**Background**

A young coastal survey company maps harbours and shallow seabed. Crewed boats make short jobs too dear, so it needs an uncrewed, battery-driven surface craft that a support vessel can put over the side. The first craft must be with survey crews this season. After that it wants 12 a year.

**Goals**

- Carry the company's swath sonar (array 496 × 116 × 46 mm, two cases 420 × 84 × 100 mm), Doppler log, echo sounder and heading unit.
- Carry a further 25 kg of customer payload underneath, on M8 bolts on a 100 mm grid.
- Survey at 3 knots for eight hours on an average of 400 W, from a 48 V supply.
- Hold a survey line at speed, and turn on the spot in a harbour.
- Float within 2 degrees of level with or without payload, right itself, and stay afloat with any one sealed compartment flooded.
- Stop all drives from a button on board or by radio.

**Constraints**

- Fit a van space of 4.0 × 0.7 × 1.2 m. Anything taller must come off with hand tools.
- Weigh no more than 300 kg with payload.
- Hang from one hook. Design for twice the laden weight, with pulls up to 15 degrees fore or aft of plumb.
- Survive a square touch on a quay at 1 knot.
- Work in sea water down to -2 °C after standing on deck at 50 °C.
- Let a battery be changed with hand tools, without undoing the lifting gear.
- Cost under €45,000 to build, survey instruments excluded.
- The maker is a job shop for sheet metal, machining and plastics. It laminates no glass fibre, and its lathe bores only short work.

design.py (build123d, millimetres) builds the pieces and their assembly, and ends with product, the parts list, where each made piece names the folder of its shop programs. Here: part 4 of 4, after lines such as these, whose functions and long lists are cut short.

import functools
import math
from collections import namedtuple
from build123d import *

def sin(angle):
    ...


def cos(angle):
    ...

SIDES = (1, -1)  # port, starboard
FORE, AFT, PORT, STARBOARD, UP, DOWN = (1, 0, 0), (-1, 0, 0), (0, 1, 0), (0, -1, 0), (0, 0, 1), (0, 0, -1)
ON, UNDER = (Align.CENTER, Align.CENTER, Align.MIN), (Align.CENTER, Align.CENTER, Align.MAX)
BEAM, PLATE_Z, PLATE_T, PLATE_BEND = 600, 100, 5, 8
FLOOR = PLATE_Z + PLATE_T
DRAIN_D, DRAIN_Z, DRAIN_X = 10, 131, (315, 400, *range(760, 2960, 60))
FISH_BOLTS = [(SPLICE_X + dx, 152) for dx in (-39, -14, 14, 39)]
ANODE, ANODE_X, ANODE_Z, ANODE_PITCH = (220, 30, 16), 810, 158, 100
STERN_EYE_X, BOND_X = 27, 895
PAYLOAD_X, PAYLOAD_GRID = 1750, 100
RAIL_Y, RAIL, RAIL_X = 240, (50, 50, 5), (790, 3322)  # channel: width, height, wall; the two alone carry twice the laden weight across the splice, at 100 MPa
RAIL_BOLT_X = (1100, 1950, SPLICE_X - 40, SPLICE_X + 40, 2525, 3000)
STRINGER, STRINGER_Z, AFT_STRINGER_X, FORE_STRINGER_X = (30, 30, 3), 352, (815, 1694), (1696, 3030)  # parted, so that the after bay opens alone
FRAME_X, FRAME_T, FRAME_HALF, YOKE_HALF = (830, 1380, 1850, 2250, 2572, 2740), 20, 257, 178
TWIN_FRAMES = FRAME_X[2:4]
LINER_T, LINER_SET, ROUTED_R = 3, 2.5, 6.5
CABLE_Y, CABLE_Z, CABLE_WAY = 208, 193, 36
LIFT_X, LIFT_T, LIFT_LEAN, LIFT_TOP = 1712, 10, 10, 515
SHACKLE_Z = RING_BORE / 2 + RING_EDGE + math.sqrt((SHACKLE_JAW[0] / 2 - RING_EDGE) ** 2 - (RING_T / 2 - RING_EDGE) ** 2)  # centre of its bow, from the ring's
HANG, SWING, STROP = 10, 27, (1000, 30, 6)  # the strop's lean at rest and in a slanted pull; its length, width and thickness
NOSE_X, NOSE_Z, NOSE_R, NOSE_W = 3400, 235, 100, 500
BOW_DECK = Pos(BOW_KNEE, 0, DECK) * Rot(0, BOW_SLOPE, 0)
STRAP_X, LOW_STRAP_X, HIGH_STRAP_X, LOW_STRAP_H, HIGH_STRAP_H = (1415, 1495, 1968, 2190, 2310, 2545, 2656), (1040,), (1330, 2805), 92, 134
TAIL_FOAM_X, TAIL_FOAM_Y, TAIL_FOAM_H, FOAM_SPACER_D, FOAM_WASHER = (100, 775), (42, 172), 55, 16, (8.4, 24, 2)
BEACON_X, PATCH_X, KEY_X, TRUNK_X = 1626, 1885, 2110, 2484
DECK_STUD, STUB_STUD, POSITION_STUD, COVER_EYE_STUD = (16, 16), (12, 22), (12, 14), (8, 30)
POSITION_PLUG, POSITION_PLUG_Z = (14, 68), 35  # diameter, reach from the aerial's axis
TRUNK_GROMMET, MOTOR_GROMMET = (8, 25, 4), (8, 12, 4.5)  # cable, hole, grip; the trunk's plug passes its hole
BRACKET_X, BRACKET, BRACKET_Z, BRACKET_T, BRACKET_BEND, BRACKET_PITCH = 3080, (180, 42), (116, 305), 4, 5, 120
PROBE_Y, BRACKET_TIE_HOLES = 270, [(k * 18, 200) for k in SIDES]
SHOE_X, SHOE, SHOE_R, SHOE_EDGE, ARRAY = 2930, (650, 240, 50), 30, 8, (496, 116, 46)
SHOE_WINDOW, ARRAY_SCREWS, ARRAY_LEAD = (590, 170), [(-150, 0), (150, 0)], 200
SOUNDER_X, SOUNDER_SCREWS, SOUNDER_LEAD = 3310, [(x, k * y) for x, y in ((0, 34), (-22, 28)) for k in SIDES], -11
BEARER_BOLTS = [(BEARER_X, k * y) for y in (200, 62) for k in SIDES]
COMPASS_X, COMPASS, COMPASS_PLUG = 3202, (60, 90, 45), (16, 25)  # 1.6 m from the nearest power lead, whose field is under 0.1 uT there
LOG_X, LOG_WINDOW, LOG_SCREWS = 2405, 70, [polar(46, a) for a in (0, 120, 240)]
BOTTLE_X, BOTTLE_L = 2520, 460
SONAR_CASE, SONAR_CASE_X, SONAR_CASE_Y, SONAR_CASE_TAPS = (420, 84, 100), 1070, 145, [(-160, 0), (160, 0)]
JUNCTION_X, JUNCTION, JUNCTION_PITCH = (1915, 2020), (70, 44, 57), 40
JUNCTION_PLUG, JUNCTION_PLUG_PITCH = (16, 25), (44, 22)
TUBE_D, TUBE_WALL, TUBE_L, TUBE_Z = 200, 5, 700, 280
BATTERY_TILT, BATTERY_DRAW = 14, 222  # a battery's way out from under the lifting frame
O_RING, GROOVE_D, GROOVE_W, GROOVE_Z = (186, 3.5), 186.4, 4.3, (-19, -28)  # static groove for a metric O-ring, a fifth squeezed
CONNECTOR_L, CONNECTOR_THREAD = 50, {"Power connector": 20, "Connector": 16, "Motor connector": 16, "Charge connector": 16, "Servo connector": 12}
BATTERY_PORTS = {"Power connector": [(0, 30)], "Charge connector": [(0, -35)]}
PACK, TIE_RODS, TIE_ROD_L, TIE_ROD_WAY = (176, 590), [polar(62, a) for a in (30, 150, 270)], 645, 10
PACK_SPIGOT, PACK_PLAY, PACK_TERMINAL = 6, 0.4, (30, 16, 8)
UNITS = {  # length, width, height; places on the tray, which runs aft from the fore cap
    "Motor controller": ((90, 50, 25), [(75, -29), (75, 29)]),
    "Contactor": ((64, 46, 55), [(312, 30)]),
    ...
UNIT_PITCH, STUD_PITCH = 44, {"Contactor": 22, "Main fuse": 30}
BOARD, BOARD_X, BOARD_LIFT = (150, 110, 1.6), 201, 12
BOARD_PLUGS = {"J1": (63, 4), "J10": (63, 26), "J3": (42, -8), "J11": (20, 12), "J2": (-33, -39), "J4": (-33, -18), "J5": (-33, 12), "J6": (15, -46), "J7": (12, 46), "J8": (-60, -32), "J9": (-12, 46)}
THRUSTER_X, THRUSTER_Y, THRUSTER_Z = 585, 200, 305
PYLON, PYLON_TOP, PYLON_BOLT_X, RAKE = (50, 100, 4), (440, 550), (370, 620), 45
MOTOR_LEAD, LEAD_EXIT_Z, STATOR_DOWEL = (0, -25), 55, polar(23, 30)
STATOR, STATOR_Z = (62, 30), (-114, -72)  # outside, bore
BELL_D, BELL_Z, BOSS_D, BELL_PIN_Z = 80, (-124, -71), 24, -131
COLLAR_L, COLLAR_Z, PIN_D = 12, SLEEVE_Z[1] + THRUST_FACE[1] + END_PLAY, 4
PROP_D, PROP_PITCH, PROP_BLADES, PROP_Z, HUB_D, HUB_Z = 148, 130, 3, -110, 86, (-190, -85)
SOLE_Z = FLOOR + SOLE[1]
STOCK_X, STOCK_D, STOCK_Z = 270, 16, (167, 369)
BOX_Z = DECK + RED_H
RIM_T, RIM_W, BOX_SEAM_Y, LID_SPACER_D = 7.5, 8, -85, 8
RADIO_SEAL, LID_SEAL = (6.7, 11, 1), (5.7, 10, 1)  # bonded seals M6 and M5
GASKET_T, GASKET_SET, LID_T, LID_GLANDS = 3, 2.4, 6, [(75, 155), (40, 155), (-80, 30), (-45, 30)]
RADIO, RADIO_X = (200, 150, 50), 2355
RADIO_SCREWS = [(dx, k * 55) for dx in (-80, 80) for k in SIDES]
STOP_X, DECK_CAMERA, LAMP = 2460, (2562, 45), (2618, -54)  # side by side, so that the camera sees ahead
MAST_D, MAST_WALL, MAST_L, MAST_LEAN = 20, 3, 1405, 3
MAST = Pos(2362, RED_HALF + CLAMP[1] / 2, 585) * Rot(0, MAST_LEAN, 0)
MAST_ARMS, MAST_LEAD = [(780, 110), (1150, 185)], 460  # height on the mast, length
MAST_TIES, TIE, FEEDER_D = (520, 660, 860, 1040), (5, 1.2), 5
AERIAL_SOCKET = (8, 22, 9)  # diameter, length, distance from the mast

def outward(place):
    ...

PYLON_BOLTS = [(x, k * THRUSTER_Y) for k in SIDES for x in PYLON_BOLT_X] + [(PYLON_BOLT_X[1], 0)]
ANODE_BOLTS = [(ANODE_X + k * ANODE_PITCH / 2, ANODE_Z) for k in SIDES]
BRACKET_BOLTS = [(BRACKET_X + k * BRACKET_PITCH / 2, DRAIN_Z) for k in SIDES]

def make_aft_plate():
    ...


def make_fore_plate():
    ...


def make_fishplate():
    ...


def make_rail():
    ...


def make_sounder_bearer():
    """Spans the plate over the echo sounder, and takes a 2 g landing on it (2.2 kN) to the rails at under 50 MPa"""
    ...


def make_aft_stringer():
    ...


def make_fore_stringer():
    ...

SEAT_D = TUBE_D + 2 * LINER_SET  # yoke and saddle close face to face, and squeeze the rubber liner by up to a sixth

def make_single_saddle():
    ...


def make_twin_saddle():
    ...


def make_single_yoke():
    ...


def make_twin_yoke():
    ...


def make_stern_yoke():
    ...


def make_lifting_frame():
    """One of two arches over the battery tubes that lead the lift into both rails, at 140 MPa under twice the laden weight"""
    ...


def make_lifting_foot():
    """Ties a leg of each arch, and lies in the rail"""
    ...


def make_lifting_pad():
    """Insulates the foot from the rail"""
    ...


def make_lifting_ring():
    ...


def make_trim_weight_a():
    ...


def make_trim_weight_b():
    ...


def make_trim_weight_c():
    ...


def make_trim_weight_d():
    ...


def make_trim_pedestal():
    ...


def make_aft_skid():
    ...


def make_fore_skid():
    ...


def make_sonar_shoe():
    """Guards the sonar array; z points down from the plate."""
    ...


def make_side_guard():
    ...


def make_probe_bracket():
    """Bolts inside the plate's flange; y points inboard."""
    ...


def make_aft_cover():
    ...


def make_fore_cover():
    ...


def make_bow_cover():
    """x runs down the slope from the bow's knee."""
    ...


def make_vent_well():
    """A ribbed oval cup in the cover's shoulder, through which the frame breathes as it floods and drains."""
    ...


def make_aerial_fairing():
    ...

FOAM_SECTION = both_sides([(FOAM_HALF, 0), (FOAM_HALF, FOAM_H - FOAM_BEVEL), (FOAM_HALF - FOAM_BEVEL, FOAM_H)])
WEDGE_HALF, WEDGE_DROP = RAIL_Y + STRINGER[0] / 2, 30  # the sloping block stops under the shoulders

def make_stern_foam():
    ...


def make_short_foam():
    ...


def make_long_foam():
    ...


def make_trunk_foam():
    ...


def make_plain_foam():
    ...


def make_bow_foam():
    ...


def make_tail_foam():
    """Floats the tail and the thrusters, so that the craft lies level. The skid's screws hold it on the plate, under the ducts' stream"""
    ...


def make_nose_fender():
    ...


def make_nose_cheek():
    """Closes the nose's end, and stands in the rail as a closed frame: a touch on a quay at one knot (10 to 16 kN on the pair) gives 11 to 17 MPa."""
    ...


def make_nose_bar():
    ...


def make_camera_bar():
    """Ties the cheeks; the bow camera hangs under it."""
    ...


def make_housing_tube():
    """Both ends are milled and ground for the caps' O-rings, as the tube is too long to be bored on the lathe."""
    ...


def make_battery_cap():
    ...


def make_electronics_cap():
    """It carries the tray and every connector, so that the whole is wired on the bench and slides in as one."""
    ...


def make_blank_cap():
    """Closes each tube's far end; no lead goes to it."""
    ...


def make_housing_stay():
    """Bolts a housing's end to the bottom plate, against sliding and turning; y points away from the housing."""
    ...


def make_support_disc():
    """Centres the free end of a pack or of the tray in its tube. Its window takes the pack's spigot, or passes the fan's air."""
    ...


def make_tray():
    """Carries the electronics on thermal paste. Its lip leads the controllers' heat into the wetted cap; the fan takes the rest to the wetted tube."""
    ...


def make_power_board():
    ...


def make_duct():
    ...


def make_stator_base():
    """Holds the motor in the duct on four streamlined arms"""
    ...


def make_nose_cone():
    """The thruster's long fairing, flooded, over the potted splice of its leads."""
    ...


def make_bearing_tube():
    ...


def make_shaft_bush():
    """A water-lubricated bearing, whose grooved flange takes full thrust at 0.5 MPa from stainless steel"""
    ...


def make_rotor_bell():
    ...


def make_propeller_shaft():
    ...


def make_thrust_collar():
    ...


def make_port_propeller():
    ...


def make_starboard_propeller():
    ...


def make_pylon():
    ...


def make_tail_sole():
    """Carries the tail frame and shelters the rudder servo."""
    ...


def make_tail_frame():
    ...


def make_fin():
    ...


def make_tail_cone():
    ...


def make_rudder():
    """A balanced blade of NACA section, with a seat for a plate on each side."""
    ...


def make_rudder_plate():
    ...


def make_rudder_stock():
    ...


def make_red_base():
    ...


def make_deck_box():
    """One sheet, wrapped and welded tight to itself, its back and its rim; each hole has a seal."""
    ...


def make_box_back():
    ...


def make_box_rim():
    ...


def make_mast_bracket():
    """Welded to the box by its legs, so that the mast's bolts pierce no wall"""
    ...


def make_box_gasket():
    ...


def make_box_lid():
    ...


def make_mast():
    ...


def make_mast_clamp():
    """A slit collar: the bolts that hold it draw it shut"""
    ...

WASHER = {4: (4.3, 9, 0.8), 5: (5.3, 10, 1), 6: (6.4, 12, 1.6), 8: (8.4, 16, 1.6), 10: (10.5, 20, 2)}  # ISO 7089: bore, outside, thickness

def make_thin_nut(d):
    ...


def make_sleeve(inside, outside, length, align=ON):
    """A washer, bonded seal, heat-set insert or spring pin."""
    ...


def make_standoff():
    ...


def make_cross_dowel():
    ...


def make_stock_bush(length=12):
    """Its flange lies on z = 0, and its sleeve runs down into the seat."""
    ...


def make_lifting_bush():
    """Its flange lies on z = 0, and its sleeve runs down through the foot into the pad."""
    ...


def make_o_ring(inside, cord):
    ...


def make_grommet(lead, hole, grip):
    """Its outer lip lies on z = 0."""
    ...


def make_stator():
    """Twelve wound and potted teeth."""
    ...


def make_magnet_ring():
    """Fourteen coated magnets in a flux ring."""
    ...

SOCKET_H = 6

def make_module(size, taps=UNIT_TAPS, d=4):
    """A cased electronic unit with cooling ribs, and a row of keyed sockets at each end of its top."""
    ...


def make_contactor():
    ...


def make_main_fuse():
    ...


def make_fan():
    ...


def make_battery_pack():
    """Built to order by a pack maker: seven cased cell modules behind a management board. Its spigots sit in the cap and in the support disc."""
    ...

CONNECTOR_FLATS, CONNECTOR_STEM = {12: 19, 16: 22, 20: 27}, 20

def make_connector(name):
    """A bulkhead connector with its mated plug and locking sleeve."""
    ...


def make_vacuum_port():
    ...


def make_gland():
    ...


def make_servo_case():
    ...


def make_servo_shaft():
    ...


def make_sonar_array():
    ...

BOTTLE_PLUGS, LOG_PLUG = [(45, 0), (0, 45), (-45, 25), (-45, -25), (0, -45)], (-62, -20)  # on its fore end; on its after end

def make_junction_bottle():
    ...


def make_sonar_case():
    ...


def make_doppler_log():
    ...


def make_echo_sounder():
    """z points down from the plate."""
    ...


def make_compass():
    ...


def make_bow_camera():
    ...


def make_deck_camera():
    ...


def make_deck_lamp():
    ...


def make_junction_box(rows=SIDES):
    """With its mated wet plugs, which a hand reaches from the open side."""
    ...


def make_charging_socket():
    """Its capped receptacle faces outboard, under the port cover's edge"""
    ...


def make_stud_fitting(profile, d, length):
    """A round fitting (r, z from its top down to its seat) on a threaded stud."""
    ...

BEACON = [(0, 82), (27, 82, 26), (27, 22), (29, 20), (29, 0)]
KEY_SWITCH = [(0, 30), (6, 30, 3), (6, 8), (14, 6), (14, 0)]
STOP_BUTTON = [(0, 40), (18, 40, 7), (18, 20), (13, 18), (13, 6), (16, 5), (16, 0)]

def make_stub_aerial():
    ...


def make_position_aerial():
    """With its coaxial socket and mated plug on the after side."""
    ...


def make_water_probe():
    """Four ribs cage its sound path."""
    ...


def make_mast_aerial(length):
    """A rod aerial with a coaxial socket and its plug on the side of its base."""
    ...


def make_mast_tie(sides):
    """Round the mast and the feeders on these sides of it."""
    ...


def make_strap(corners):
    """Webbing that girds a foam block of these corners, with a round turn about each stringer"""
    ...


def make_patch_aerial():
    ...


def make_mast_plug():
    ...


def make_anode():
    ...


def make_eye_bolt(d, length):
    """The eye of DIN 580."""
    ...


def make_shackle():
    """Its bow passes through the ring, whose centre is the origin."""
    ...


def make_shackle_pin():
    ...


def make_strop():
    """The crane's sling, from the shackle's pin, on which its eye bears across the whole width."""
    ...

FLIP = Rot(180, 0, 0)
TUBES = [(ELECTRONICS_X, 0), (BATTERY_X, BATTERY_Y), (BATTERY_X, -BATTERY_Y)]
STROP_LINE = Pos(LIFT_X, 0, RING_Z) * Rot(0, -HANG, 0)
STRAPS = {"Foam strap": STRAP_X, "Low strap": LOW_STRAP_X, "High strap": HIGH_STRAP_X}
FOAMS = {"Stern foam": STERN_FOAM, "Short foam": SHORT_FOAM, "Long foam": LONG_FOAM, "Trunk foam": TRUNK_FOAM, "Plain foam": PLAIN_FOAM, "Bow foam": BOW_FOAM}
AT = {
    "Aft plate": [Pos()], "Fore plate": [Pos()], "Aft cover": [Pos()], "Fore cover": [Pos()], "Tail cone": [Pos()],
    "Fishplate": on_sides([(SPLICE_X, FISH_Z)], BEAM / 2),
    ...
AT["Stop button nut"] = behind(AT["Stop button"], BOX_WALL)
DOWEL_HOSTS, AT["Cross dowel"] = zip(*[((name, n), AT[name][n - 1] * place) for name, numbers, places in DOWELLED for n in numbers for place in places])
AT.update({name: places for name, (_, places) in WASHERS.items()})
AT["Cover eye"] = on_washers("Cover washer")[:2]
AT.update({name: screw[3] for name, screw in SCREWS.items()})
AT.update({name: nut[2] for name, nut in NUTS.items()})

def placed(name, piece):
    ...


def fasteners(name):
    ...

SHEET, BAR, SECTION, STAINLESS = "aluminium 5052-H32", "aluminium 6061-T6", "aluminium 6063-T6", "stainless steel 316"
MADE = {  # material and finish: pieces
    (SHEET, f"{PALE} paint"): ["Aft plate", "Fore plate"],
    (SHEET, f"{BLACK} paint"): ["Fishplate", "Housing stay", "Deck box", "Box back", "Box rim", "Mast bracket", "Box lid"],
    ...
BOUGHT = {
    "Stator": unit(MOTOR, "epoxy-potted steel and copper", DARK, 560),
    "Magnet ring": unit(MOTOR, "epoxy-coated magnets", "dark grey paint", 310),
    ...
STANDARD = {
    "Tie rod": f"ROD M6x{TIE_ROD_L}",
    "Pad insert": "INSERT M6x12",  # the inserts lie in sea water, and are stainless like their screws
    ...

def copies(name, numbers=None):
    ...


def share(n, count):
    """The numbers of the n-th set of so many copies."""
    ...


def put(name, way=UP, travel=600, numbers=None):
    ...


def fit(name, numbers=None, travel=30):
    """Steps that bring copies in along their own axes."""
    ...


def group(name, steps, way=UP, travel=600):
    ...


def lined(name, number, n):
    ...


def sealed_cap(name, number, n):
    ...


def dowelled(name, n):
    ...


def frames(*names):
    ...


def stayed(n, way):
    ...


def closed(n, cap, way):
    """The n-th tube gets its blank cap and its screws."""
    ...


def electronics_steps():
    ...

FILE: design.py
def battery_steps(n):
    """The closed housing goes in and out with the lifting frame in place: it rocks on its after saddle, fore end up, and is drawn from under the arches."""
    pack = sealed_cap("Battery cap", n, 2 * n + 1) + fit("Power connector", [n + 2]) + fit("Charge connector", [n]) + put("Tie rod", FORE, 50, share(n, 3))
    pack += put("Battery pack", FORE, 650, [n]) + put("Support disc", FORE, 40, [n + 1]) + fit("Rod washer", share(n, 3)) + fit("Rod nut", share(n, 3))
    steps = lined("Housing tube", n + 1, n + 1) + group(f"pack {n}", pack, AFT, 720) + closed(n + 1, 2 * n + 2, FORE)
    rock = {"at": (TWIN_FRAMES[0] - FRAME_T / 2, TUBES[n][1], TUBE_Z - SEAT_D / 2), "axis": STARBOARD, "angle": BATTERY_TILT}
    way = [(BATTERY_DRAW * cos(BATTERY_TILT), 0, BATTERY_DRAW * sin(BATTERY_TILT)), (0, 0, 600)]
    return [{"group": f"battery {n}", "steps": steps}, {"put": [f"@battery {n}"], "turn": rock, "path": way}, *stayed(n + 1, FORE)]


def thruster_steps(n, prop):
    rotor = put("Rotor bell", numbers=[n]) + put("Magnet ring", FORE, 60, [n]) + put("Propeller shaft", AFT, 110, [n]) + fit("Shaft pin", [2 * n - 1], 60)
    motor = put("Bearing tube", numbers=[n]) + fit("Shaft bush", share(n, 2)) + fit("Stator pin", [n]) + put("Stator", AFT, 60, [n]) + group(f"rotor {n}", rotor, AFT, 110)
    motor += put("Thrust collar", FORE, 30, [n]) + fit("Shaft pin", [2 * n], 60) + put("Stator base", FORE, 40, [n]) + fit("Motor washer", share(n, 3)) + fit("Motor screw", share(n, 3))
    motor += put(prop, AFT, 70) + fit("Propeller washer", share(n, 2), 60) + fit("Propeller screw", share(n, 2))
    motor += put("Nose cone", FORE, 40, [n]) + fit("Cone screw", share(n, 2)) + fit("Motor grommet", [n])
    steps = put("Duct", numbers=[n]) + fit("Pad insert", share(n, 4)) + group(f"motor {n}", motor, FORE, 220) + fit("Arm screw", share(n, 4))
    return group(f"thruster {n}", steps + put("Pylon", DOWN, 30, [n]) + fit("Pad screw", share(n, 4)))


def tail_steps():
    steps = put("Tail sole") + fit("Stock bush", [1]) + group("tail frame", put("Tail frame") + fit("Stock bush", [2])) + fit("Tail screw")
    steps += [{"put": ["Servo case-1", "Servo shaft-1"], "from": AFT, "travel": 280}] + put("Rudder", PORT, 80) + put("Rudder stock", UP, 320) + fit("Stock pin", travel=60)
    return group("tail", steps + fit("Rudder plate") + fit("Rudder bolt") + fit("Rudder nut") + put("Fin", UP, 120) + fit("Fin washer") + fit("Fin bolt") + fit("Fin nut"))


def nose_steps():
    steps = dowelled("Nose cheek", 1) + group("nose bar", dowelled("Nose bar", 1), STARBOARD, 30) + put("Camera bar", STARBOARD, 30)
    steps += group("nose cheek", dowelled("Nose cheek", 2), STARBOARD, 30) + fit("Bar washer") + fit("Bar screw")
    return group("nose", steps + put("Bow camera", FORE, 200) + fit("Bow camera washer") + fit("Bow camera screw") + put("Nose fender", (cos(10), 0, -sin(10)), 220) + fit("Fender washer") + fit("Fender screw"))


def lifting_steps():
    arches = [step for n, k in enumerate(SIDES, 1) for step in put("Lifting frame", (-k * sin(LIFT_LEAN), 0, -cos(LIFT_LEAN)), 60, [n])]
    return group("lifting frame", put("Lifting ring") + arches + put("Lifting foot", DOWN, 30))


def deck_unit_steps():
    box = group("welded box", put("Deck box") + put("Box back", AFT, 30) + put("Box rim", FORE, 30) + put("Mast bracket", PORT, 30))
    box += fit("Connector", [3]) + fit("Panel nut", [4], 22) + fit("Stop button", travel=50) + fit("Stop button nut", travel=40)
    mast = put("Mast") + fit("Mast plug") + fit("Short aerial", travel=40) + fit("Long aerial", travel=40) + fit("Aerial nut")
    mast += put("Mast clamp", outward(MAST * FLIP), 280) + [{"put": copies("Twin tie") + copies("Mast tie"), "in_place": "tied"}]
    steps = put("Red base") + group("box", box, UP, 60) + [{"put": copies(name), "path": [[0, 0, 20], [300, 0, 0]]} for name in ("Radio seal", "Radio")] + fit("Radio screw")
    steps += put("Clamp nut", FORE, 300, [1, 2]) + put("Clamp nut", outward(MAST), 100, [3, 4]) + group("mast", mast, PORT, 40) + fit("Clamp washer") + fit("Clamp bolt")
    steps += put("Box gasket", FORE, 150) + put("Lid spacer", FORE, 150)
    steps += group("lid", put("Box lid") + fit("Gland") + fit("Panel nut", [5, 6, 7, 8]), FORE, 150) + fit("Lid seal") + fit("Lid screw")
    return group("deck unit", steps + put("Deck camera", FORE, 150) + put("Deck lamp", FORE, 150) + fit("Top screw"))


# Service: each deck lifts off whole, with its yokes, stringers, foam, covers and fittings, once its plugs are pulled. The after deck is held by four yoke screws,
# the fore deck by eight and the bow cover's two foremost screws. A housing then comes out on its two stay screws, and is opened dry, on the bench.
ORDER = [
    *put("Aft plate"), *put("Fore plate", FORE, 50), *fit("Fishplate"), *fit("Anode"), *fit("Flange bolt"), *fit("Flange nut"),
    *put("Probe bracket"), *fit("Bracket bolt"), *fit("Bracket nut"), *fit("Water probe"), *fit("Probe nut"),
    *put("Rail", FORE, 2600), *put("Sounder bearer"), *fit("Rail bolt"), *fit("Bonding bolt"), *fit("Rail nut"), *fit("Stern eye"), *fit("Eye nut"),
    *[step for name in ("Fore skid", "Sonar shoe", "Sonar array", "Echo sounder") for step in put(name, DOWN, 100)],
    *put("Doppler log"), *put("Compass"), *fit("Floor screw"), *fit("Sounder screw"), *fit("Instrument screw"), *put("Sonar transceiver"), *put("Sonar processor"), *fit("Case screw"),
    *put("Aft skid", DOWN, 100), *put("Tail foam"), *fit("Foam spacer", travel=60), *fit("Foam washer"), *fit("Skid screw"),
    *tail_steps(), *fit("Servo screw"), *thruster_steps(1, "Port propeller"), *thruster_steps(2, "Starboard propeller"), *fit("Pylon bolt"),
    *[{"put": [nut], "path": [[0, 0, 75], [0, math.copysign(BEAM, y), 0]]} for nut, (_, y) in zip(copies("Pylon nut"), PYLON_BOLTS)],
    *frames("Single saddle", "Twin saddle", "Trim pedestal"), *fit("Frame screw"),
    *[step for letter in "ABCD" for step in put(f"Trim weight {letter}")], *fit("Trim screw"),
    *put("Lifting pad"), *lifting_steps(), *fit("Lifting bush", travel=20), *fit("Lifting bolt"), *fit("Lifting washer", travel=20), *fit("Lifting nut"),
    *electronics_steps(), *group("bottle", lined("Junction bottle", 1, 4) + stayed(4, AFT)), *battery_steps(1), *battery_steps(2), *fit("Stay bolt"), *fit("Stay nut"),
    *group("stern yoke", dowelled("Stern yoke", 1) + group("tail cone", put("Tail cone") + fit("Insert"), AFT, 30) + fit("Tail cone washer") + fit("Tail cone screw")), *frames("Single yoke", "Twin yoke"),
    *fit("Yoke washer"), *fit("Yoke screw"), *put("Aft stringer"), *put("Fore stringer"), *fit("Stringer screw"),
    *put("Junction box", STARBOARD, 100), *put("Charging socket", PORT, 100), *fit("Junction screw"),
    *put("Side guard", PORT, 60, [1]), *put("Side guard", STARBOARD, 60, [2]), *fit("Guard washer"), *fit("Guard bolt"), *fit("Guard nut", travel=14),
    *nose_steps(), *fit("Cheek screw"),
    *[step for name in FOAMS for step in put(name)], *[{"put": copies(name), "in_place": "tied"} for name in STRAPS],
    *group("aft cover", put("Aft cover") + fit("Vent well", share(1, 6), 90) + fit("Beacon") + fit("Panel nut", [1]) + put("Aerial fairing") + fit("Stub aerial", travel=100) + fit("Deck nut", [1])),
    *group("fore cover", put("Fore cover") + fit("Vent well", [7, 8, 9, 10], 90) + fit("Patch aerial") + fit("Key switch") + fit("Panel nut", [2, 3]) + fit("Trunk grommet")),
    *group("bow cover", put("Bow cover") + fit("Position aerial") + fit("Deck nut", [2]), outward(BOW_DECK), 150), *fit("Cover washer"), *fit("Cover screw"), *fit("Cover eye", travel=40),
    *deck_unit_steps(), *put("Base screw", UP, 400),
    {"put": ["Shackle-1"], "turn": {"at": tuple((STROP_LINE * Pos(0, 0, SHACKLE_Z)).position), "axis": (cos(HANG), 0, sin(HANG)), "angle": 90}, "from": PORT, "travel": 100},
    *fit("Shackle pin", travel=80), {"put": ["Strop-1"], "in_place": "threaded"},
]

JOINS = [
    # TIG fillet welds
    *[[arch, name, "weld"] for arch in copies("Lifting frame") for name in copies("Lifting foot") + copies("Lifting ring")],
    *[["Deck box-1", f"{name}-1", "weld"] for name in ("Box back", "Box rim", "Mast bracket")],
    # polyurethane adhesive under the fairing and the wells' lips; epoxy in the motors
    ["Aerial fairing-1", "Aft cover-1", "glue"],
    *[[name, "Aft cover-1" if n < 6 else "Fore cover-1", "glue"] for n, name in enumerate(copies("Vent well"))],
    *[[f"{a}-{n}", f"{b}-{n}", "glue"] for n in (1, 2) for a, b in (("Stator", "Bearing tube"), ("Magnet ring", "Rotor bell"))],
    # Bushes are oversize, and trapped by what runs on their flanges. Spring pins are slit and 0.4 oversize; they are drawn shut, as fitted
    *[[name, f"{host}-{n}", "press"] for n in (1, 2) for piece, host in (("Shaft bush", "Bearing tube"), ("Shaft pin", "Propeller shaft")) for name in copies(piece, share(n, 2))],
    *[[f"Stator pin-{n}", f"Bearing tube-{n}", "press"] for n in (1, 2)],
    *[[f"Shaft pin-{2 * n - k}", f"{host}-{n}", "press"] for n in (1, 2) for k, host in ((1, "Rotor bell"), (0, "Thrust collar"))],
    ["Stock bush-1", "Tail sole-1", "press"], ["Stock bush-2", "Tail frame-1", "press"],
    ["Stock pin-1", "Rudder stock-1", "press"], ["Stock pin-1", "Servo shaft-1", "press"], ["Mast plug-1", "Mast-1", "press"],
    # Inserts are knurled, and melted into their holes
    *[[name, f"Duct-{n}", "press"] for n in (1, 2) for name in copies("Pad insert", share(n, 4))],
    *[[name, "Tail cone-1", "press"] for name in copies("Insert")],
    *[["Mast-1", name, "clamp"] for name in copies("Mast clamp")],
    *[[name, "Mast-1", "tie"] for name in copies("Twin tie") + copies("Mast tie")],
    ["Shackle-1", "Lifting ring-1", "linked"], ["Strop-1", "Shackle pin-1", "linked"],
    # Each strap goes round both stringers, and is drawn tight round its block.
    *[[strap, name, "tie"] for piece, stations in STRAPS.items() for strap, x in zip(copies(piece), stations)
      for name in copies("Aft stringer" if x < AFT_STRINGER_X[1] else "Fore stringer")],
    # The liners are self-adhesive. They cushion the housings in the frames; the stays hold them lengthwise.
    *[[liner, housing, "glue"] for n, housing in enumerate(copies("Housing tube") + copies("Junction bottle"), 1) for liner in copies("Clamp liner", share(n, 2))],
]


def rotor_copies(n, prop):
    return [f"{name}-{n}" for name in ("Propeller shaft", "Rotor bell", "Magnet ring", "Thrust collar")] + copies(prop) + [copy for name in ("Shaft pin", "Propeller screw", "Propeller washer") for copy in copies(name, share(n, 2))]


# ---------------------------------------------------------------- cables

def cable(d, colour, *corners, reach=80):
    """A cable on the hull along these corners, each rounded as widely as its legs allow."""
    points = [Vector(c) for c in corners]
    legs = [b - a for a, b in zip(points, points[1:])]
    room = [leg.length * (0.5 if 0 < n < len(legs) - 1 else 1) for n, leg in enumerate(legs)]
    stops = [(points[0], legs[0])]
    for n, corner in enumerate(points[1:-1]):
        cut = min(room[n], room[n + 1], reach)
        stops += [(corner - legs[n].normalized() * cut, legs[n]), (corner + legs[n + 1].normalized() * cut, legs[n + 1])]
    stops.append((points[-1], legs[-1]))
    stops = stops[:1] + [b for a, b in zip(stops, stops[1:]) if (b[0] - a[0]).length > 1]
    return {"d": d, "finish": f"{colour} rubber", "through": [["hull", [round(v, 1) for v in p], [round(v, 3) for v in way.normalized()]] for p, way in stops]}


def hop(d, colour, a, b, z):
    """A lead between two sockets that face up."""
    return cable(d, colour, a, (a[0], a[1], z), (b[0], b[1], z), b)


def socket(name, end, y=0, n=0):
    """A socket on the fore (-1) or after (1) end of a unit on the tray."""
    length, _, height = UNITS[name][0]
    return tuple((AT[name][n] * Pos(end * (length / 2 - 9), y, height + SOCKET_H)).position)


def plug(ref):
    return tuple((AT["Power board"][0] * Pos(*BOARD_PLUGS[ref], BOARD[2])).position)


def terminal(name, end):
    return tuple((AT[name][0] * Pos(end * STUD_PITCH[name] / 2, 0, UNITS[name][0][2])).position)


def drop(point, z):
    return (point[0], point[1], z), point


def on(name, n, x=0, y=0, z=0):
    """A point of the n-th copy of a piece, counted from 0."""
    return tuple((AT[name][n] * Pos(x, y, z)).position)


def wet(name, n, run):
    """The first leg of the lead from a connector's plug."""
    return on(name, n, z=CONNECTOR_L), on(name, n, z=CONNECTOR_L + run)


def dry(name, n, run, x=0, y=0):
    """The first leg of a connector's tail inside its housing."""
    return on(name, n, x, y, -CONNECTOR_STEM), on(name, n, x, y, -CONNECTOR_STEM - run)


def junction(n, end, row, z, name="Junction box"):
    """The last leg of a lead, from z up into a plug under a junction box."""
    return drop(on(name, n, end * JUNCTION_PLUG_PITCH[0] / 2, row * JUNCTION_PLUG_PITCH[1] / 2, JUNCTION[2] + JUNCTION_PLUG[1]), z)


def on_mast(x, y, z):
    return on("Mast", 0, x, y, z)


def feeder(z, side, gland):
    """A feeder from the radio through its own gland, up its own side of the mast, into the socket of the aerial at z."""
    x, y, top, level = -MAST_D / 2 - AERIAL_SOCKET[2], side * (MAST_D + FEEDER_D) / 2, z - AERIAL_SOCKET[1], BOX_Z + gland[1]
    loop = (2530, gland[0], level), (2570, gland[0], level), (2680, gland[0] + 30, 850), *[on_mast(ahead, y, MAST_LEAD) for ahead in (290, 80, 0)]
    return cable(FEEDER_D, "black", *radio(gland[0] - 15, level), (2485, gland[0], level), *loop, on_mast(0, y, top - 70), on_mast(-14, y, top - 45), on_mast(x, 0, top - 18), on_mast(x, 0, top), reach=100)


def bond(start, end, z):
    """A bonding wire from a nut inside the plate's flange, over z, down to a bolt in the floor."""
    x, y, level = start
    return cable(4, "black", start, (x, math.copysign(abs(y) - 18, y), level), *drop((*end, FLOOR + 20), z))


def radio(y, z):
    """The first leg of a lead, from the radio's fore sockets up to z."""
    return drop(on("Radio", 0, RADIO[0] / 2 - 9, y, RADIO[2] + SOCKET_H), z)[::-1]


BLUE, BROWN = "#1f5f8a", "#6a3a2c"
# Rails
#   48 V, 44 A peak: two packs, each fused at 40 A, to the ideal diodes (4 mm2 pairs), so that neither pack can feed the other; from there by the
#     60 A main fuse to J1 of the power board, and back from J10. These and the contactor's J3 and J11 are M5 terminals for 85 A, with lugs on 10 mm2 cores.
#     Nothing can flow back, so the controllers let the water brake the propellers.
#     The key switch's second contact enables both packs' management boards, by the power connectors' signal contacts: with the key out nothing is live.
#   48 V switched, 2 x 20 A as the controllers limit it, 2 x 15 A on one pack: J3, contactor, J11, 30 A fuses F1 and F2, J4 and J5, motor controllers, three 2.5 mm2 cores to each stator.
#   48 V switched, 1 A: 3 A fuse F5, J2, rudder servo. The contactor thus cuts all three drives.
#   48 V, 4 A: fuse F3, J6, converter, which gives 24 V 4.5 A (sonars, compass, radio, lamps), 12 V 2.5 A (computer, switch, deck camera, fan) and 5 V 1 A (autopilot).
#   12 V, 0.2 A from the board's regulator: J7, stop button, radio relay and key switch in series, J9, the autopilot's watchdog relay. Closed, this loop works
#     the precharge relay, and 1.1 s later the contactor's coil (J8); open, it drops both. The board's lamp shows the loop on the bench only.
#     These three plugs are JST XH, each of its own size: J7 has four ways, a pair for each trunk, J8 three and J9 two.
# The packs are charged in place from the charging socket, each on a circuit of its own, which its management board keeps dead until a charger answers.
# The autopilot commands both controllers and the servo, and reads the servo's encoder and the packs, by CAN. Cables other than the 10 mm2 cores carry their own return.
# The network switch's five ports: computer, autopilot, radio (port trunk, with deck camera, lamp and stop button), sonar processor and junction bottle.
# Every data line runs from point to point; the junction boxes only part the cores and tee the 24 V. Of 16 contacts:
#   starboard trunk 14: 24 V 2, key switch 4, the processor's Ethernet 4, the bottle's Ethernet 4
#   link between the boxes 13: 24 V 2, key switch 4, the bottle's Ethernet 4, the traffic receiver's serial line 3
#   branch to the bottle 16: 24 V 2, its Ethernet 4, traffic receiver 3, satellite terminal 3, Ethernet 4 for the payload's plug on the fore box
# Doppler log, compass, echo sounder, bow camera and water probe each have a plug of their own on the bottle, which makes the 12 V for the last two.
# Each cover's fittings share one lead, which runs down its outside to a plug under a junction box.
CABLES = [
    # thrusters, rudder and batteries
    *[cable(8, "black", *wet("Motor connector", n, 30), (1510, k * 130, 327), (800, k * 130, 327), (700, k * 110, THRUSTER_Z), *[(THRUSTER_X + LEAD_EXIT_Z, k * y, THRUSTER_Z) for y in (110, THRUSTER_Y)],
            (598, k * THRUSTER_Y, 280), (THRUSTER_X + STATOR_Z[1], k * THRUSTER_Y, 280), reach=30) for n, k in enumerate(SIDES)],
    cable(6, "black", *wet("Servo connector", 0, 45), (1525, -122, 342), (700, -122, 342), (585, -22, 322), (585, 0, 138), (330, 0, 138), reach=45),
    *[cable(10, BROWN, *wet("Power connector", n, 45), *wet("Power connector", n + 2, 45)[::-1]) for n in (0, 1)],
    *[cable(7, BROWN, *wet("Charge connector", n, run), (1570 - run, 180, z), (1760, 180, z), *junction(0, end, 1, z, "Charging socket"), reach=28) for n, run, end, z in ((0, 28, -1, 196), (1, 38, 1, 202))],
    # The packs' leads are looped, so that they are plugged in before the pack goes home.
    *[cable(5, colour, *dry(name, n + first, 21), *[on("Battery pack", n, k * x, y, 5) for x, y in ((42, BATTERY_PORTS[name][0][1]), (42, 0), (PACK_TERMINAL[0] / 2, 0))])
      for n in (0, 1) for name, first, k, colour in (("Power connector", 2, 1, "red"), ("Charge connector", 0, -1, "black"))],
    # in the electronics housing
    *[cable(6, "black", dry("Motor connector", n, 0)[0], *drop(socket("Motor controller", -1, -k * 9, n), 327)) for n, k in enumerate(SIDES)],
    *[hop(6, "red", plug(ref), socket("Motor controller", 1, 0, n), 298) for n, ref in enumerate(("J4", "J5"))],
    *[cable(7, "red", *dry("Power connector", n, 45), (1290, 8 + k * 5, 312), *drop(socket("Ideal diode", 1, -k * 10), 312), reach=30) for n, k in enumerate(SIDES)],
    hop(6, "red", socket("Ideal diode", -1, -6), terminal("Main fuse", 1), 290),
    hop(6, "red", terminal("Main fuse", -1), plug("J1"), 290),
    hop(6, "black", socket("Ideal diode", -1, 12), plug("J10"), 302),
    *[hop(6, "red", plug(ref), terminal("Contactor", end), z) for ref, end, z in (("J3", -1, 322), ("J11", 1, 334))],
    hop(3, "black", plug("J8"), on("Contactor", 0, 0, -14, 45), 340),
    hop(4, "red", plug("J6"), socket("Converter", -1, -15), 325),
    *[hop(3, "red", socket("Converter", 1, y), socket(name, -1, -10), z) for name, y, z in (("Autopilot", 15, 288), ("Network switch", 5, 285), ("Computer", -5, 300))],
    *[cable(2, colour, *drop(socket("Converter", 1, k - 15), 305 + k)[::-1], (860, 74, 305 + k), (810, 74, TUBE_Z + k), (758 + k, 74, TUBE_Z + k), (758 + k, 30, 308), reach=25) for k, colour in zip(SIDES, ("red", "black"))],
    hop(3, "grey", plug("J9"), socket("Autopilot", -1, 14), 335),
    hop(4, BLUE, socket("Autopilot", 1), socket("Network switch", -1, 13), 288),
    hop(4, BLUE, socket("Computer", -1, 28), socket("Network switch", 1, 14), 298),
    *[hop(3, "grey", socket("Autopilot", -1, 3 - 3 * k), socket("Motor controller", 1, k * 14, n), 346) for n, k in enumerate(SIDES)],
    *[cable(3, "grey", *dry("Power connector", n, 30, y=6), (1330, k * 5, 330), *drop(socket("Autopilot", 1, -8 - 3 * k), 330), reach=30) for n, k in enumerate(SIDES)],
    cable(3, "red", *dry("Servo connector", 0, 60, x=2), *drop(plug("J2"), 337)),
    cable(3, "grey", *dry("Servo connector", 0, 60, x=-2), *drop(socket("Autopilot", -1, -5), 352)),
    *[cable(5, BLUE, *dry("Connector", n, 80, x=x), (1250, y, 305), (1020, y, 305), *drop(socket("Network switch", 1, port), 305)) for n, x, y, port in ((0, 0, 62, -13), (1, 0, -62, -4), (1, -5, -68, 5))],
    *[cable(3, "red", *dry("Connector", n, 80, y=5), (1250, k * 60, 315), (1080, k * 60, 315), *drop(socket("Converter", 1, -k * 10), 315)) for n, k in enumerate(SIDES)],
    *[cable(2.5, "yellow", *dry("Connector", n, 60, y=-5), (1290, k * 48, 322), *drop(plug("J7"), 322)) for n, k in enumerate(SIDES)],
    *[cable(2.5, "yellow", *dry("Connector", 1, 16, x=4), *dry("Power connector", n, 16, y=-6)[::-1]) for n in (0, 1)],
    # port trunk and deck unit
    cable(8, "black", *wet("Connector", 0, 30), (1510, 110, 215), (1620, 180, 188), (1800, 200, 188), (2400, 200, 188), (TRUNK_X, 110, 240), (TRUNK_X, 0, 300), wet("Connector", 2, 0)[0], reach=40),
    cable(8, "black", *dry("Connector", 2, 90), *radio(-31, 778)[::-1]),
    cable(4, "yellow", (STOP_X, 0, 873), (STOP_X, 0, 820), *radio(0, 770)[::-1]),
    *[feeder(z, side, gland) for (z, _), side, gland in zip(MAST_ARMS, SIDES, LID_GLANDS)],
    cable(5, "black", *radio(-65, 750), (2480, -80, 750), (2480, -80, 698), (2565, -80, 698), (2590, -115, 686), (2680, -105, 676), (2665, -70, 600), (2630, 0, 600), on("Position aerial", 0, -POSITION_PLUG[1], 0, POSITION_PLUG_Z)),
    cable(5, "black", *radio(-45, 750), (2480, -45, 750), (2480, -45, 698), (2575, -45, 698), (2575, -5, 698), reach=28),
    cable(4, "black", (2575, -5, 725), (2575, -50, 725), (2601, -50, 725)),
    # starboard trunk and instruments
    cable(10, BLUE, *wet("Connector", 1, 32), (1512, -115, 215), (1620, -190, 205), (1780, -205, 200), (1870, -205, 200), *junction(0, 1, -1, 205), reach=45),
    cable(10, BLUE, *junction(0, 1, 1, 235)[::-1], *junction(1, -1, 1, 235)),

    cable(10, BLUE, *junction(1, -1, -1, 215)[::-1], (2190, -CABLE_Y, 187), (2320, -CABLE_Y, 187), (2500, -200, 200), (2820, -200, 200), (3070, -190, 215), (3070, -45, 255), (3015, -45, 255), reach=50),
    cable(7, BLUE, *[on("Junction bottle", 0, *LOG_PLUG, z) for z in (-35, -100)], (LOG_X, -90, 355), *drop((LOG_X, 0, 320), 355), reach=40),
    cable(7, "black", on("Junction bottle", 0, *BOTTLE_PLUGS[-1], BOTTLE_L + 35), *drop(on("Compass", 0, z=COMPASS[2] + COMPASS_PLUG[1]), TUBE_Z + BOTTLE_PLUGS[-1][1])),
    cable(10, "black", (1315, SONAR_CASE_Y, 152), (1480, SONAR_CASE_Y, 152), (1680, 162, 140), (2850, 162, 140), (3020, 90, 195), *drop((SHOE_X + ARRAY_LEAD, 0, 135), 195), reach=45),
    cable(8, "black", (1315, SONAR_CASE_Y, 178), (1350, SONAR_CASE_Y, 178), (1350, 0, 150), (1350, -SONAR_CASE_Y, 178), (1315, -SONAR_CASE_Y, 178), reach=32),
    cable(8, BLUE, (1315, -SONAR_CASE_Y, 152), (1600, -SONAR_CASE_Y, 152), (1760, -180, 188), *junction(0, -1, -1, 188), reach=28),
    cable(7, "black", (3015, 45, 280), (3200, 45, 280), *drop((SOUNDER_X + SOUNDER_LEAD, 0, 125), 190)),
    cable(7, "black", (3015, 0, 325), (3170, 0, 325), (3290, 0, NOSE_Z), (3355, 0, NOSE_Z)),
    cable(6, "black", (3015, -45, 305), (BRACKET_X, -45, 305), (BRACKET_X, -170, 255), *drop((BRACKET_X, -PROBE_Y, 291), 255)),
    # deck fittings
    cable(8, "black", (1366, 0, 626), (1290, -10, 640), (1190, -60, 625), (1205, -185, 572), (1295, -308, 562), (1372, -308, 355), (1430, -275, 322), (1680, -272, 320), (1785, -280, 205), (1845, -280, 205), *junction(0, -1, 1, 205)),
    cable(6, "black", (1394, 0, 626), (1520, 0, 655), (1585, 0, 640), (1572, 0, 578), (1597, 0, 578)),
    cable(5, "black", (PATCH_X + 88, 0, 573), (KEY_X - 60, 0, 569), (KEY_X - 14, 0, 569)),
    cable(5, "grey", (KEY_X, -6, 585), (2085, -305, 585), (2080, -305, 330), (2080, -290, 235), *junction(1, 1, 1, 235), reach=115),
    # Bonding: the coats are masked under the anodes and under each wire's lug. Wires lead from the anodes to the rails, the pylons and the tail sole,
    # from the rails to the fore plate, the probe brackets and the bearer, and from the anodes to the housings. The lifting frame stays insulated.
    *[bond((x, k * 285, z), (to, k * y), over) for k in SIDES for (x, z), to, y, over in (
        (ANODE_BOLTS[0], BOND_X, RAIL_Y, 185), (ANODE_BOLTS[1], PYLON_BOLT_X[1], THRUSTER_Y, 165), (FISH_BOLTS[3], RAIL_BOLT_X[2], RAIL_Y, 190))],
    hop(4, "black", *[(PYLON_BOLT_X[1], y, FLOOR + 20) for y in (THRUSTER_Y, 0)], 190),
    *[hop(4, "black", (RAIL_BOLT_X[-1], k * RAIL_Y, FLOOR + 20), (BRACKET_BOLTS[1][0], k * 288, DRAIN_Z + 6), 180) for k in SIDES],
    cable(4, "black", *drop((RAIL_BOLT_X[-1], RAIL_Y, FLOOR + 20), 175)[::-1], (3060, BEARER_BOLTS[0][1], 175), *drop((*BEARER_BOLTS[0], FLOOR + 20), 175), reach=25),
    *[cable(8, BROWN, (860, k * 285, ANODE_Z), (900, k * 272, 200), (1080, k * 272, 275), (1310, k * 205, 212), (1425, k * 205, 212), (1425, k * 160, 270), (1411, k * 103, TUBE_Z), reach=32) for k in SIDES],
    *[cable(8, "#2c2640", (760, k * 285, ANODE_Z), (800, k * 275, 195), (1100, k * 262, 240), (1300, k * 205, 196), (1540, k * 205, 192), (1595, k * 205, 215), (1600, k * 240, 270), (1639, k * 210, TUBE_Z)) for k in SIDES],
]

if __name__ == "__main__":
    assembly = Compound(children=[
        *placed("Aft plate", make_aft_plate()),  # Aft plate
        *placed("Fore plate", make_fore_plate()),  # Fore plate
        *placed("Aft cover", make_aft_cover()),  # Aft cover
        *placed("Fore cover", make_fore_cover()),  # Fore cover
        *placed("Tail cone", make_tail_cone()),  # Tail cone
        *placed("Fishplate", make_fishplate()),  # Fishplate
        *placed("Anode", make_anode()),  # Anode
        *placed("Rail", make_rail()),  # Rail
        *placed("Sounder bearer", make_sounder_bearer()),  # Sounder bearer
        *placed("Aft stringer", make_aft_stringer()),  # Aft stringer
        *placed("Fore stringer", make_fore_stringer()),  # Fore stringer
        *placed("Single saddle", make_single_saddle()),  # Single saddle
        *placed("Twin saddle", make_twin_saddle()),  # Twin saddle
        *placed("Stern yoke", make_stern_yoke()),  # Stern yoke
        *placed("Single yoke", make_single_yoke()),  # Single yoke
        *placed("Twin yoke", make_twin_yoke()),  # Twin yoke
        *placed("Lifting frame", make_lifting_frame()),  # Lifting frame
        *placed("Lifting foot", make_lifting_foot()),  # Lifting foot
        *placed("Lifting ring", make_lifting_ring()),  # Lifting ring
        *placed("Lifting pad", make_lifting_pad()),  # Lifting pad
        *placed("Lifting bush", make_lifting_bush()),  # Lifting bush
        *placed("Shackle", make_shackle()),  # Shackle
        *placed("Shackle pin", make_shackle_pin()),  # Shackle pin
        *placed("Strop", make_strop()),  # Strop
        *placed("Stern eye", make_eye_bolt(10, 17)),  # Stern eye
        *placed("Cover eye", make_eye_bolt(*COVER_EYE_STUD)),  # Cover eye
        *placed("Cross dowel", make_cross_dowel()),  # Cross dowel
        *placed("Trim pedestal", make_trim_pedestal()),  # Trim pedestal
        *placed("Trim weight A", make_trim_weight_a()),  # Trim weight A
        *placed("Trim weight B", make_trim_weight_b()),  # Trim weight B
        *placed("Trim weight C", make_trim_weight_c()),  # Trim weight C
        *placed("Trim weight D", make_trim_weight_d()),  # Trim weight D
        *placed("Aft skid", make_aft_skid()),  # Aft skid
        *placed("Fore skid", make_fore_skid()),  # Fore skid
        *placed("Sonar shoe", make_sonar_shoe()),  # Sonar shoe
        *placed("Sonar array", make_sonar_array()),  # Sonar array
        *placed("Echo sounder", make_echo_sounder()),  # Echo sounder
        *placed("Compass", make_compass()),  # Compass
        *placed("Doppler log", make_doppler_log()),  # Doppler log
        *placed("Junction bottle", make_junction_bottle()),  # Junction bottle
        *placed("Sonar transceiver", make_sonar_case()),  # Sonar transceiver
        *placed("Sonar processor", make_sonar_case()),  # Sonar processor
        *placed("Clamp liner", make_sleeve(TUBE_D, TUBE_D + 2 * LINER_T, FRAME_T)),  # Clamp liner
        *placed("Junction box", make_junction_box()),  # Junction box
        *placed("Charging socket", make_charging_socket()),  # Charging socket
        *placed("Side guard", make_side_guard()),  # Side guard
        *placed("Probe bracket", make_probe_bracket()),  # Probe bracket
        *placed("Water probe", make_water_probe()),  # Water probe
        *placed("Bow cover", make_bow_cover()),  # Bow cover
        *placed("Vent well", make_vent_well()),  # Vent well
        *placed("Aerial fairing", make_aerial_fairing()),  # Aerial fairing
        *placed("Stub aerial", make_stub_aerial()),  # Stub aerial
        *placed("Position aerial", make_position_aerial()),  # Position aerial
        *placed("Beacon", make_stud_fitting(BEACON, *DECK_STUD)),  # Beacon
        *placed("Patch aerial", make_patch_aerial()),  # Patch aerial
        *placed("Key switch", make_stud_fitting(KEY_SWITCH, *DECK_STUD)),  # Key switch
        *placed("Stern foam", make_stern_foam()),  # Stern foam
        *placed("Short foam", make_short_foam()),  # Short foam
        *placed("Long foam", make_long_foam()),  # Long foam
        *placed("Trunk foam", make_trunk_foam()),  # Trunk foam
        *placed("Plain foam", make_plain_foam()),  # Plain foam
        *placed("Bow foam", make_bow_foam()),  # Bow foam
        *placed("Foam strap", make_strap(FOAM_SECTION[:3])),  # Foam strap
        *placed("Low strap", make_strap([(WEDGE_HALF, LOW_STRAP_H)])),  # Low strap
        *placed("High strap", make_strap([(WEDGE_HALF, HIGH_STRAP_H)])),  # High strap
        *placed("Tail foam", make_tail_foam()),  # Tail foam
        *placed("Foam spacer", make_sleeve(FOAM_WASHER[0], FOAM_SPACER_D, TAIL_FOAM_H)),  # Foam spacer
        *placed("Foam washer", make_sleeve(*FOAM_WASHER)),  # Foam washer
        *placed("Nose fender", make_nose_fender()),  # Nose fender
        *placed("Nose cheek", make_nose_cheek()),  # Nose cheek
        *placed("Nose bar", make_nose_bar()),  # Nose bar
        *placed("Camera bar", make_camera_bar()),  # Camera bar
        *placed("Bow camera", make_bow_camera()),  # Bow camera
        *placed("Housing tube", make_housing_tube()),  # Housing tube
        *placed("Electronics cap", make_electronics_cap()),  # Electronics cap
        *placed("Battery cap", make_battery_cap()),  # Battery cap
        *placed("Blank cap", make_blank_cap()),  # Blank cap
        *placed("Housing stay", make_housing_stay()),  # Housing stay
        *placed("O-ring", make_o_ring(*O_RING)),  # O-ring
        *placed("Connector", make_connector("Connector")),  # Connector
        *placed("Power connector", make_connector("Power connector")),  # Power connector
        *placed("Motor connector", make_connector("Motor connector")),  # Motor connector
        *placed("Charge connector", make_connector("Charge connector")),  # Charge connector
        *placed("Servo connector", make_connector("Servo connector")),  # Servo connector
        *placed("Vacuum port", make_vacuum_port()),  # Vacuum port
        *placed("Battery pack", make_battery_pack()),  # Battery pack
        *placed("Tie rod", make_stud_fitting([(0, 0)], 6, TIE_ROD_L)),  # Tie rod
        *placed("Support disc", make_support_disc()),  # Support disc
        *placed("Tray", make_tray()),  # Tray
        *placed("Motor controller", make_module(UNITS["Motor controller"][0])),  # Motor controller
        *placed("Contactor", make_contactor()),  # Contactor
        *placed("Main fuse", make_main_fuse()),  # Main fuse
        *placed("Ideal diode", make_module(UNITS["Ideal diode"][0])),  # Ideal diode
        *placed("Fan", make_fan()),  # Fan
        *placed("Converter", make_module(UNITS["Converter"][0])),  # Converter
        *placed("Autopilot", make_module(UNITS["Autopilot"][0])),  # Autopilot
        *placed("Network switch", make_module(UNITS["Network switch"][0])),  # Network switch
        *placed("Computer", make_module(UNITS["Computer"][0])),  # Computer
        *placed("Power board", make_power_board()),  # Power board
        *placed("Standoff", make_standoff()),  # Standoff
        *placed("Duct", make_duct()),  # Duct
        *placed("Stator base", make_stator_base()),  # Stator base
        *placed("Nose cone", make_nose_cone()),  # Nose cone
        *placed("Bearing tube", make_bearing_tube()),  # Bearing tube
        *placed("Stator", make_stator()),  # Stator
        *placed("Magnet ring", make_magnet_ring()),  # Magnet ring
        *placed("Rotor bell", make_rotor_bell()),  # Rotor bell
        *placed("Propeller shaft", make_propeller_shaft()),  # Propeller shaft
        *placed("Port propeller", make_port_propeller()),  # Port propeller
        *placed("Starboard propeller", make_starboard_propeller()),  # Starboard propeller
        *placed("Thrust collar", make_thrust_collar()),  # Thrust collar
        *placed("Shaft bush", make_shaft_bush()),  # Shaft bush
        *placed("Shaft pin", make_sleeve(2.4, PIN_D, BOSS_D, UNDER)),  # Shaft pin
        *placed("Stator pin", make_sleeve(1.8, 3, 16, UNDER)),  # Stator pin
        *placed("Pad insert", make_sleeve(6, 7, 12, UNDER)),  # Pad insert
        *placed("Pylon", make_pylon()),  # Pylon
        *placed("Tail sole", make_tail_sole()),  # Tail sole
        *placed("Tail frame", make_tail_frame()),  # Tail frame
        *placed("Fin", make_fin()),  # Fin
        *placed("Rudder", make_rudder()),  # Rudder
        *placed("Rudder stock", make_rudder_stock()),  # Rudder stock
        *placed("Servo shaft", make_servo_shaft()),  # Servo shaft
        *placed("Rudder plate", make_rudder_plate()),  # Rudder plate
        *placed("Servo case", make_servo_case()),  # Servo case
        *placed("Stock bush", make_stock_bush()),  # Stock bush
        *placed("Stock pin", make_sleeve(2.4, PIN_D, STOCK_D, UNDER)),  # Stock pin
        *placed("Red base", make_red_base()),  # Red base
        *placed("Deck box", make_deck_box()),  # Deck box
        *placed("Box back", make_box_back()),  # Box back
        *placed("Box rim", make_box_rim()),  # Box rim
        *placed("Mast bracket", make_mast_bracket()),  # Mast bracket
        *placed("Box lid", make_box_lid()),  # Box lid
        *placed("Mast", make_mast()),  # Mast
        *placed("Gland", make_gland()),  # Gland
        *placed("Lid spacer", make_sleeve(WASHER[5][0], LID_SPACER_D, GASKET_SET)),  # Lid spacer
        *placed("Radio seal", make_sleeve(*RADIO_SEAL)),  # Radio seal
        *placed("Lid seal", make_sleeve(*LID_SEAL)),  # Lid seal
        *placed("Trunk grommet", make_grommet(*TRUNK_GROMMET)),  # Trunk grommet
        *placed("Mast tie", make_mast_tie([-1])),  # Mast tie
        *placed("Twin tie", make_mast_tie(SIDES)),  # Twin tie
        *placed("Motor grommet", make_grommet(*MOTOR_GROMMET)),  # Motor grommet
        *placed("Box gasket", make_box_gasket()),  # Box gasket
        *placed("Insert", make_sleeve(5, 6, 10, UNDER)),  # Insert
        *placed("Radio", make_module(RADIO, RADIO_SCREWS, 6)),  # Radio
        *placed("Stop button", make_stud_fitting(STOP_BUTTON, 22, 35)),  # Stop button
        *placed("Deck camera", make_deck_camera()),  # Deck camera
        *placed("Deck lamp", make_deck_lamp()),  # Deck lamp
        *placed("Mast clamp", make_mast_clamp()),  # Mast clamp
        *placed("Mast plug", make_mast_plug()),  # Mast plug
        *placed("Short aerial", make_mast_aerial(MAST_ARMS[0][1])),  # Short aerial
        *placed("Long aerial", make_mast_aerial(MAST_ARMS[1][1])),  # Long aerial
        *fasteners("Cover washer"),  # Cover washer
        *fasteners("Guard washer"),  # Guard washer
        *fasteners("Fender washer"),  # Fender washer
        *fasteners("Bar washer"),  # Bar washer
        *fasteners("Bow camera washer"),  # Bow camera washer
        *fasteners("Yoke washer"),  # Yoke washer
        *fasteners("Lifting washer"),  # Lifting washer
        *fasteners("Fin washer"),  # Fin washer
        *fasteners("Clamp washer"),  # Clamp washer
        *fasteners("Motor washer"),  # Motor washer
        *fasteners("Propeller washer"),  # Propeller washer
        *fasteners("Tail cone washer"),  # Tail cone washer
        *fasteners("Rod washer"),  # Rod washer
        *placed("Stop button nut", make_thin_nut(22)),  # Stop button nut
        *fasteners("Rail bolt"),  # Rail bolt
        *fasteners("Bonding bolt"),  # Bonding bolt
        *fasteners("Pylon bolt"),  # Pylon bolt
        *fasteners("Frame screw"),  # Frame screw
        *fasteners("Cheek screw"),  # Cheek screw
        *fasteners("Lifting bolt"),  # Lifting bolt
        *fasteners("Flange bolt"),  # Flange bolt
        *fasteners("Bracket bolt"),  # Bracket bolt
        *fasteners("Case screw"),  # Case screw
        *fasteners("Floor screw"),  # Floor screw
        *fasteners("Instrument screw"),  # Instrument screw
        *fasteners("Skid screw"),  # Skid screw
        *fasteners("Sounder screw"),  # Sounder screw
        *fasteners("Stringer screw"),  # Stringer screw
        *fasteners("Yoke screw"),  # Yoke screw
        *fasteners("Trim screw"),  # Trim screw
        *fasteners("Junction screw"),  # Junction screw
        *fasteners("Guard bolt"),  # Guard bolt
        *fasteners("Cover screw"),  # Cover screw
        *fasteners("Base screw"),  # Base screw
        *fasteners("Fender screw"),  # Fender screw
        *fasteners("Bar screw"),  # Bar screw
        *fasteners("Bow camera screw"),  # Bow camera screw
        *fasteners("Cap screw"),  # Cap screw
        *fasteners("Stay screw"),  # Stay screw
        *fasteners("Stay bolt"),  # Stay bolt
        *fasteners("Fan screw"),  # Fan screw
        *fasteners("Tray screw"),  # Tray screw
        *fasteners("Disc bolt"),  # Disc bolt
        *fasteners("Unit screw"),  # Unit screw
        *fasteners("Standoff screw"),  # Standoff screw
        *fasteners("Board screw"),  # Board screw
        *fasteners("Motor screw"),  # Motor screw
        *fasteners("Propeller screw"),  # Propeller screw
        *fasteners("Arm screw"),  # Arm screw
        *fasteners("Cone screw"),  # Cone screw
        *fasteners("Pad screw"),  # Pad screw
        *fasteners("Servo screw"),  # Servo screw
        *fasteners("Tail screw"),  # Tail screw
        *fasteners("Fin bolt"),  # Fin bolt
        *fasteners("Rudder bolt"),  # Rudder bolt
        *fasteners("Tail cone screw"),  # Tail cone screw
        *fasteners("Lid screw"),  # Lid screw
        *fasteners("Radio screw"),  # Radio screw
        *fasteners("Top screw"),  # Top screw
        *fasteners("Clamp bolt"),  # Clamp bolt
        *fasteners("Rail nut"),  # Rail nut
        *fasteners("Pylon nut"),  # Pylon nut
        *fasteners("Lifting nut"),  # Lifting nut
        *fasteners("Eye nut"),  # Eye nut
        *fasteners("Flange nut"),  # Flange nut
        *fasteners("Bracket nut"),  # Bracket nut
        *fasteners("Guard nut"),  # Guard nut
        *fasteners("Disc nut"),  # Disc nut
        *fasteners("Rod nut"),  # Rod nut
        *fasteners("Stay nut"),  # Stay nut
        *fasteners("Clamp nut"),  # Clamp nut
        *fasteners("Fin nut"),  # Fin nut
        *fasteners("Rudder nut"),  # Rudder nut
        *fasteners("Aerial nut"),  # Aerial nut
        *fasteners("Panel nut"),  # Panel nut
        *fasteners("Deck nut"),  # Deck nut
        *fasteners("Probe nut"),  # Probe nut
    ])

    product = {
        "name": "Uncrewed survey craft",
        "yearly": 12,
        "pieces": {
            **{name: {"folder": name.lower().replace(" ", "_"), "material": material, "finish": finish} for (material, finish), names in MADE.items() for name in names},
            **BOUGHT,
            **{name: {"bought": size, "material": STAINLESS, "finish": "stainless steel"} for name, size in STANDARD.items()},
        },
        "bodies": {
            "hull": ["Aft plate-1"],
            "port rotor": rotor_copies(1, "Port propeller"),
            "starboard rotor": rotor_copies(2, "Starboard propeller"),
            "rudder": [copy for name in ("Rudder stock", "Rudder", "Rudder plate", "Rudder bolt", "Rudder nut", "Stock pin", "Servo shaft") for copy in copies(name)],
        },
        "joins": JOINS,
        "joints": [
            {"name": "port propeller", "type": "hinge", "on": "hull", "moves": "port rotor", "at": [THRUSTER_X + PROP_Z, THRUSTER_Y, THRUSTER_Z], "axis": FORE},
            {"name": "starboard propeller", "type": "hinge", "on": "hull", "moves": "starboard rotor", "at": [THRUSTER_X + PROP_Z, -THRUSTER_Y, THRUSTER_Z], "axis": FORE},
            {"name": "rudder", "type": "hinge", "on": "hull", "moves": "rudder", "at": [STOCK_X, 0, SOLE_Z], "axis": UP, "range": [-35, 35]},
        ],
        "drives": [
            {"joint": "port propeller", "by": ["Stator-1", "Magnet ring-1"], "rated": 3, "peak": 4.5, "speed": 15000},
            {"joint": "starboard propeller", "by": ["Stator-2", "Magnet ring-2"], "rated": 3, "peak": 4.5, "speed": 15000},
            {"joint": "rudder", "by": ["Servo case-1", "Servo shaft-1"], "rated": 10, "peak": 16, "speed": 30},
        ],
        "tools": [{"on": "Aft plate-1", "at": [PAYLOAD_X, 0, PLATE_Z], "payload_kg": 25}],
        "balances": True,  # it floats level within half a degree, with its ducts 70 under water (deeper with the payload), and rights itself; ashore its four skids stand on trestles
        "cables": CABLES,
        "order": ORDER,
        "show": [
            {"move": {"port propeller": -720, "starboard propeller": 720}, "seconds": 1, "steady": True},
            {"move": {"port propeller": -1800, "starboard propeller": 1080, "rudder": 35}, "seconds": 1.3},
            {"move": {"port propeller": -2520, "starboard propeller": 2880, "rudder": -35}, "seconds": 2.5},
            {"move": {"port propeller": -1800, "starboard propeller": 3600, "rudder": 0}, "seconds": 1.3},
        ],
        "spec": {
            "size": [3500, None, None], "grams": 200000, "volts": 48, "watts": 400, "run_hours": 8,
            "loads": [
                *[{"on": "Lifting ring-1", "newtons": newtons, "way": (-sin(lean), 0, cos(lean))} for newtons, lean in ((4500, HANG), (5000, SWING))],
                {"on": "Echo sounder-1", "newtons": 2200, "way": UP},  # a 2 g landing
                *[{"on": base, "newtons": 230, "way": FORE} for base in copies("Stator base")],
            ],
        },
    }
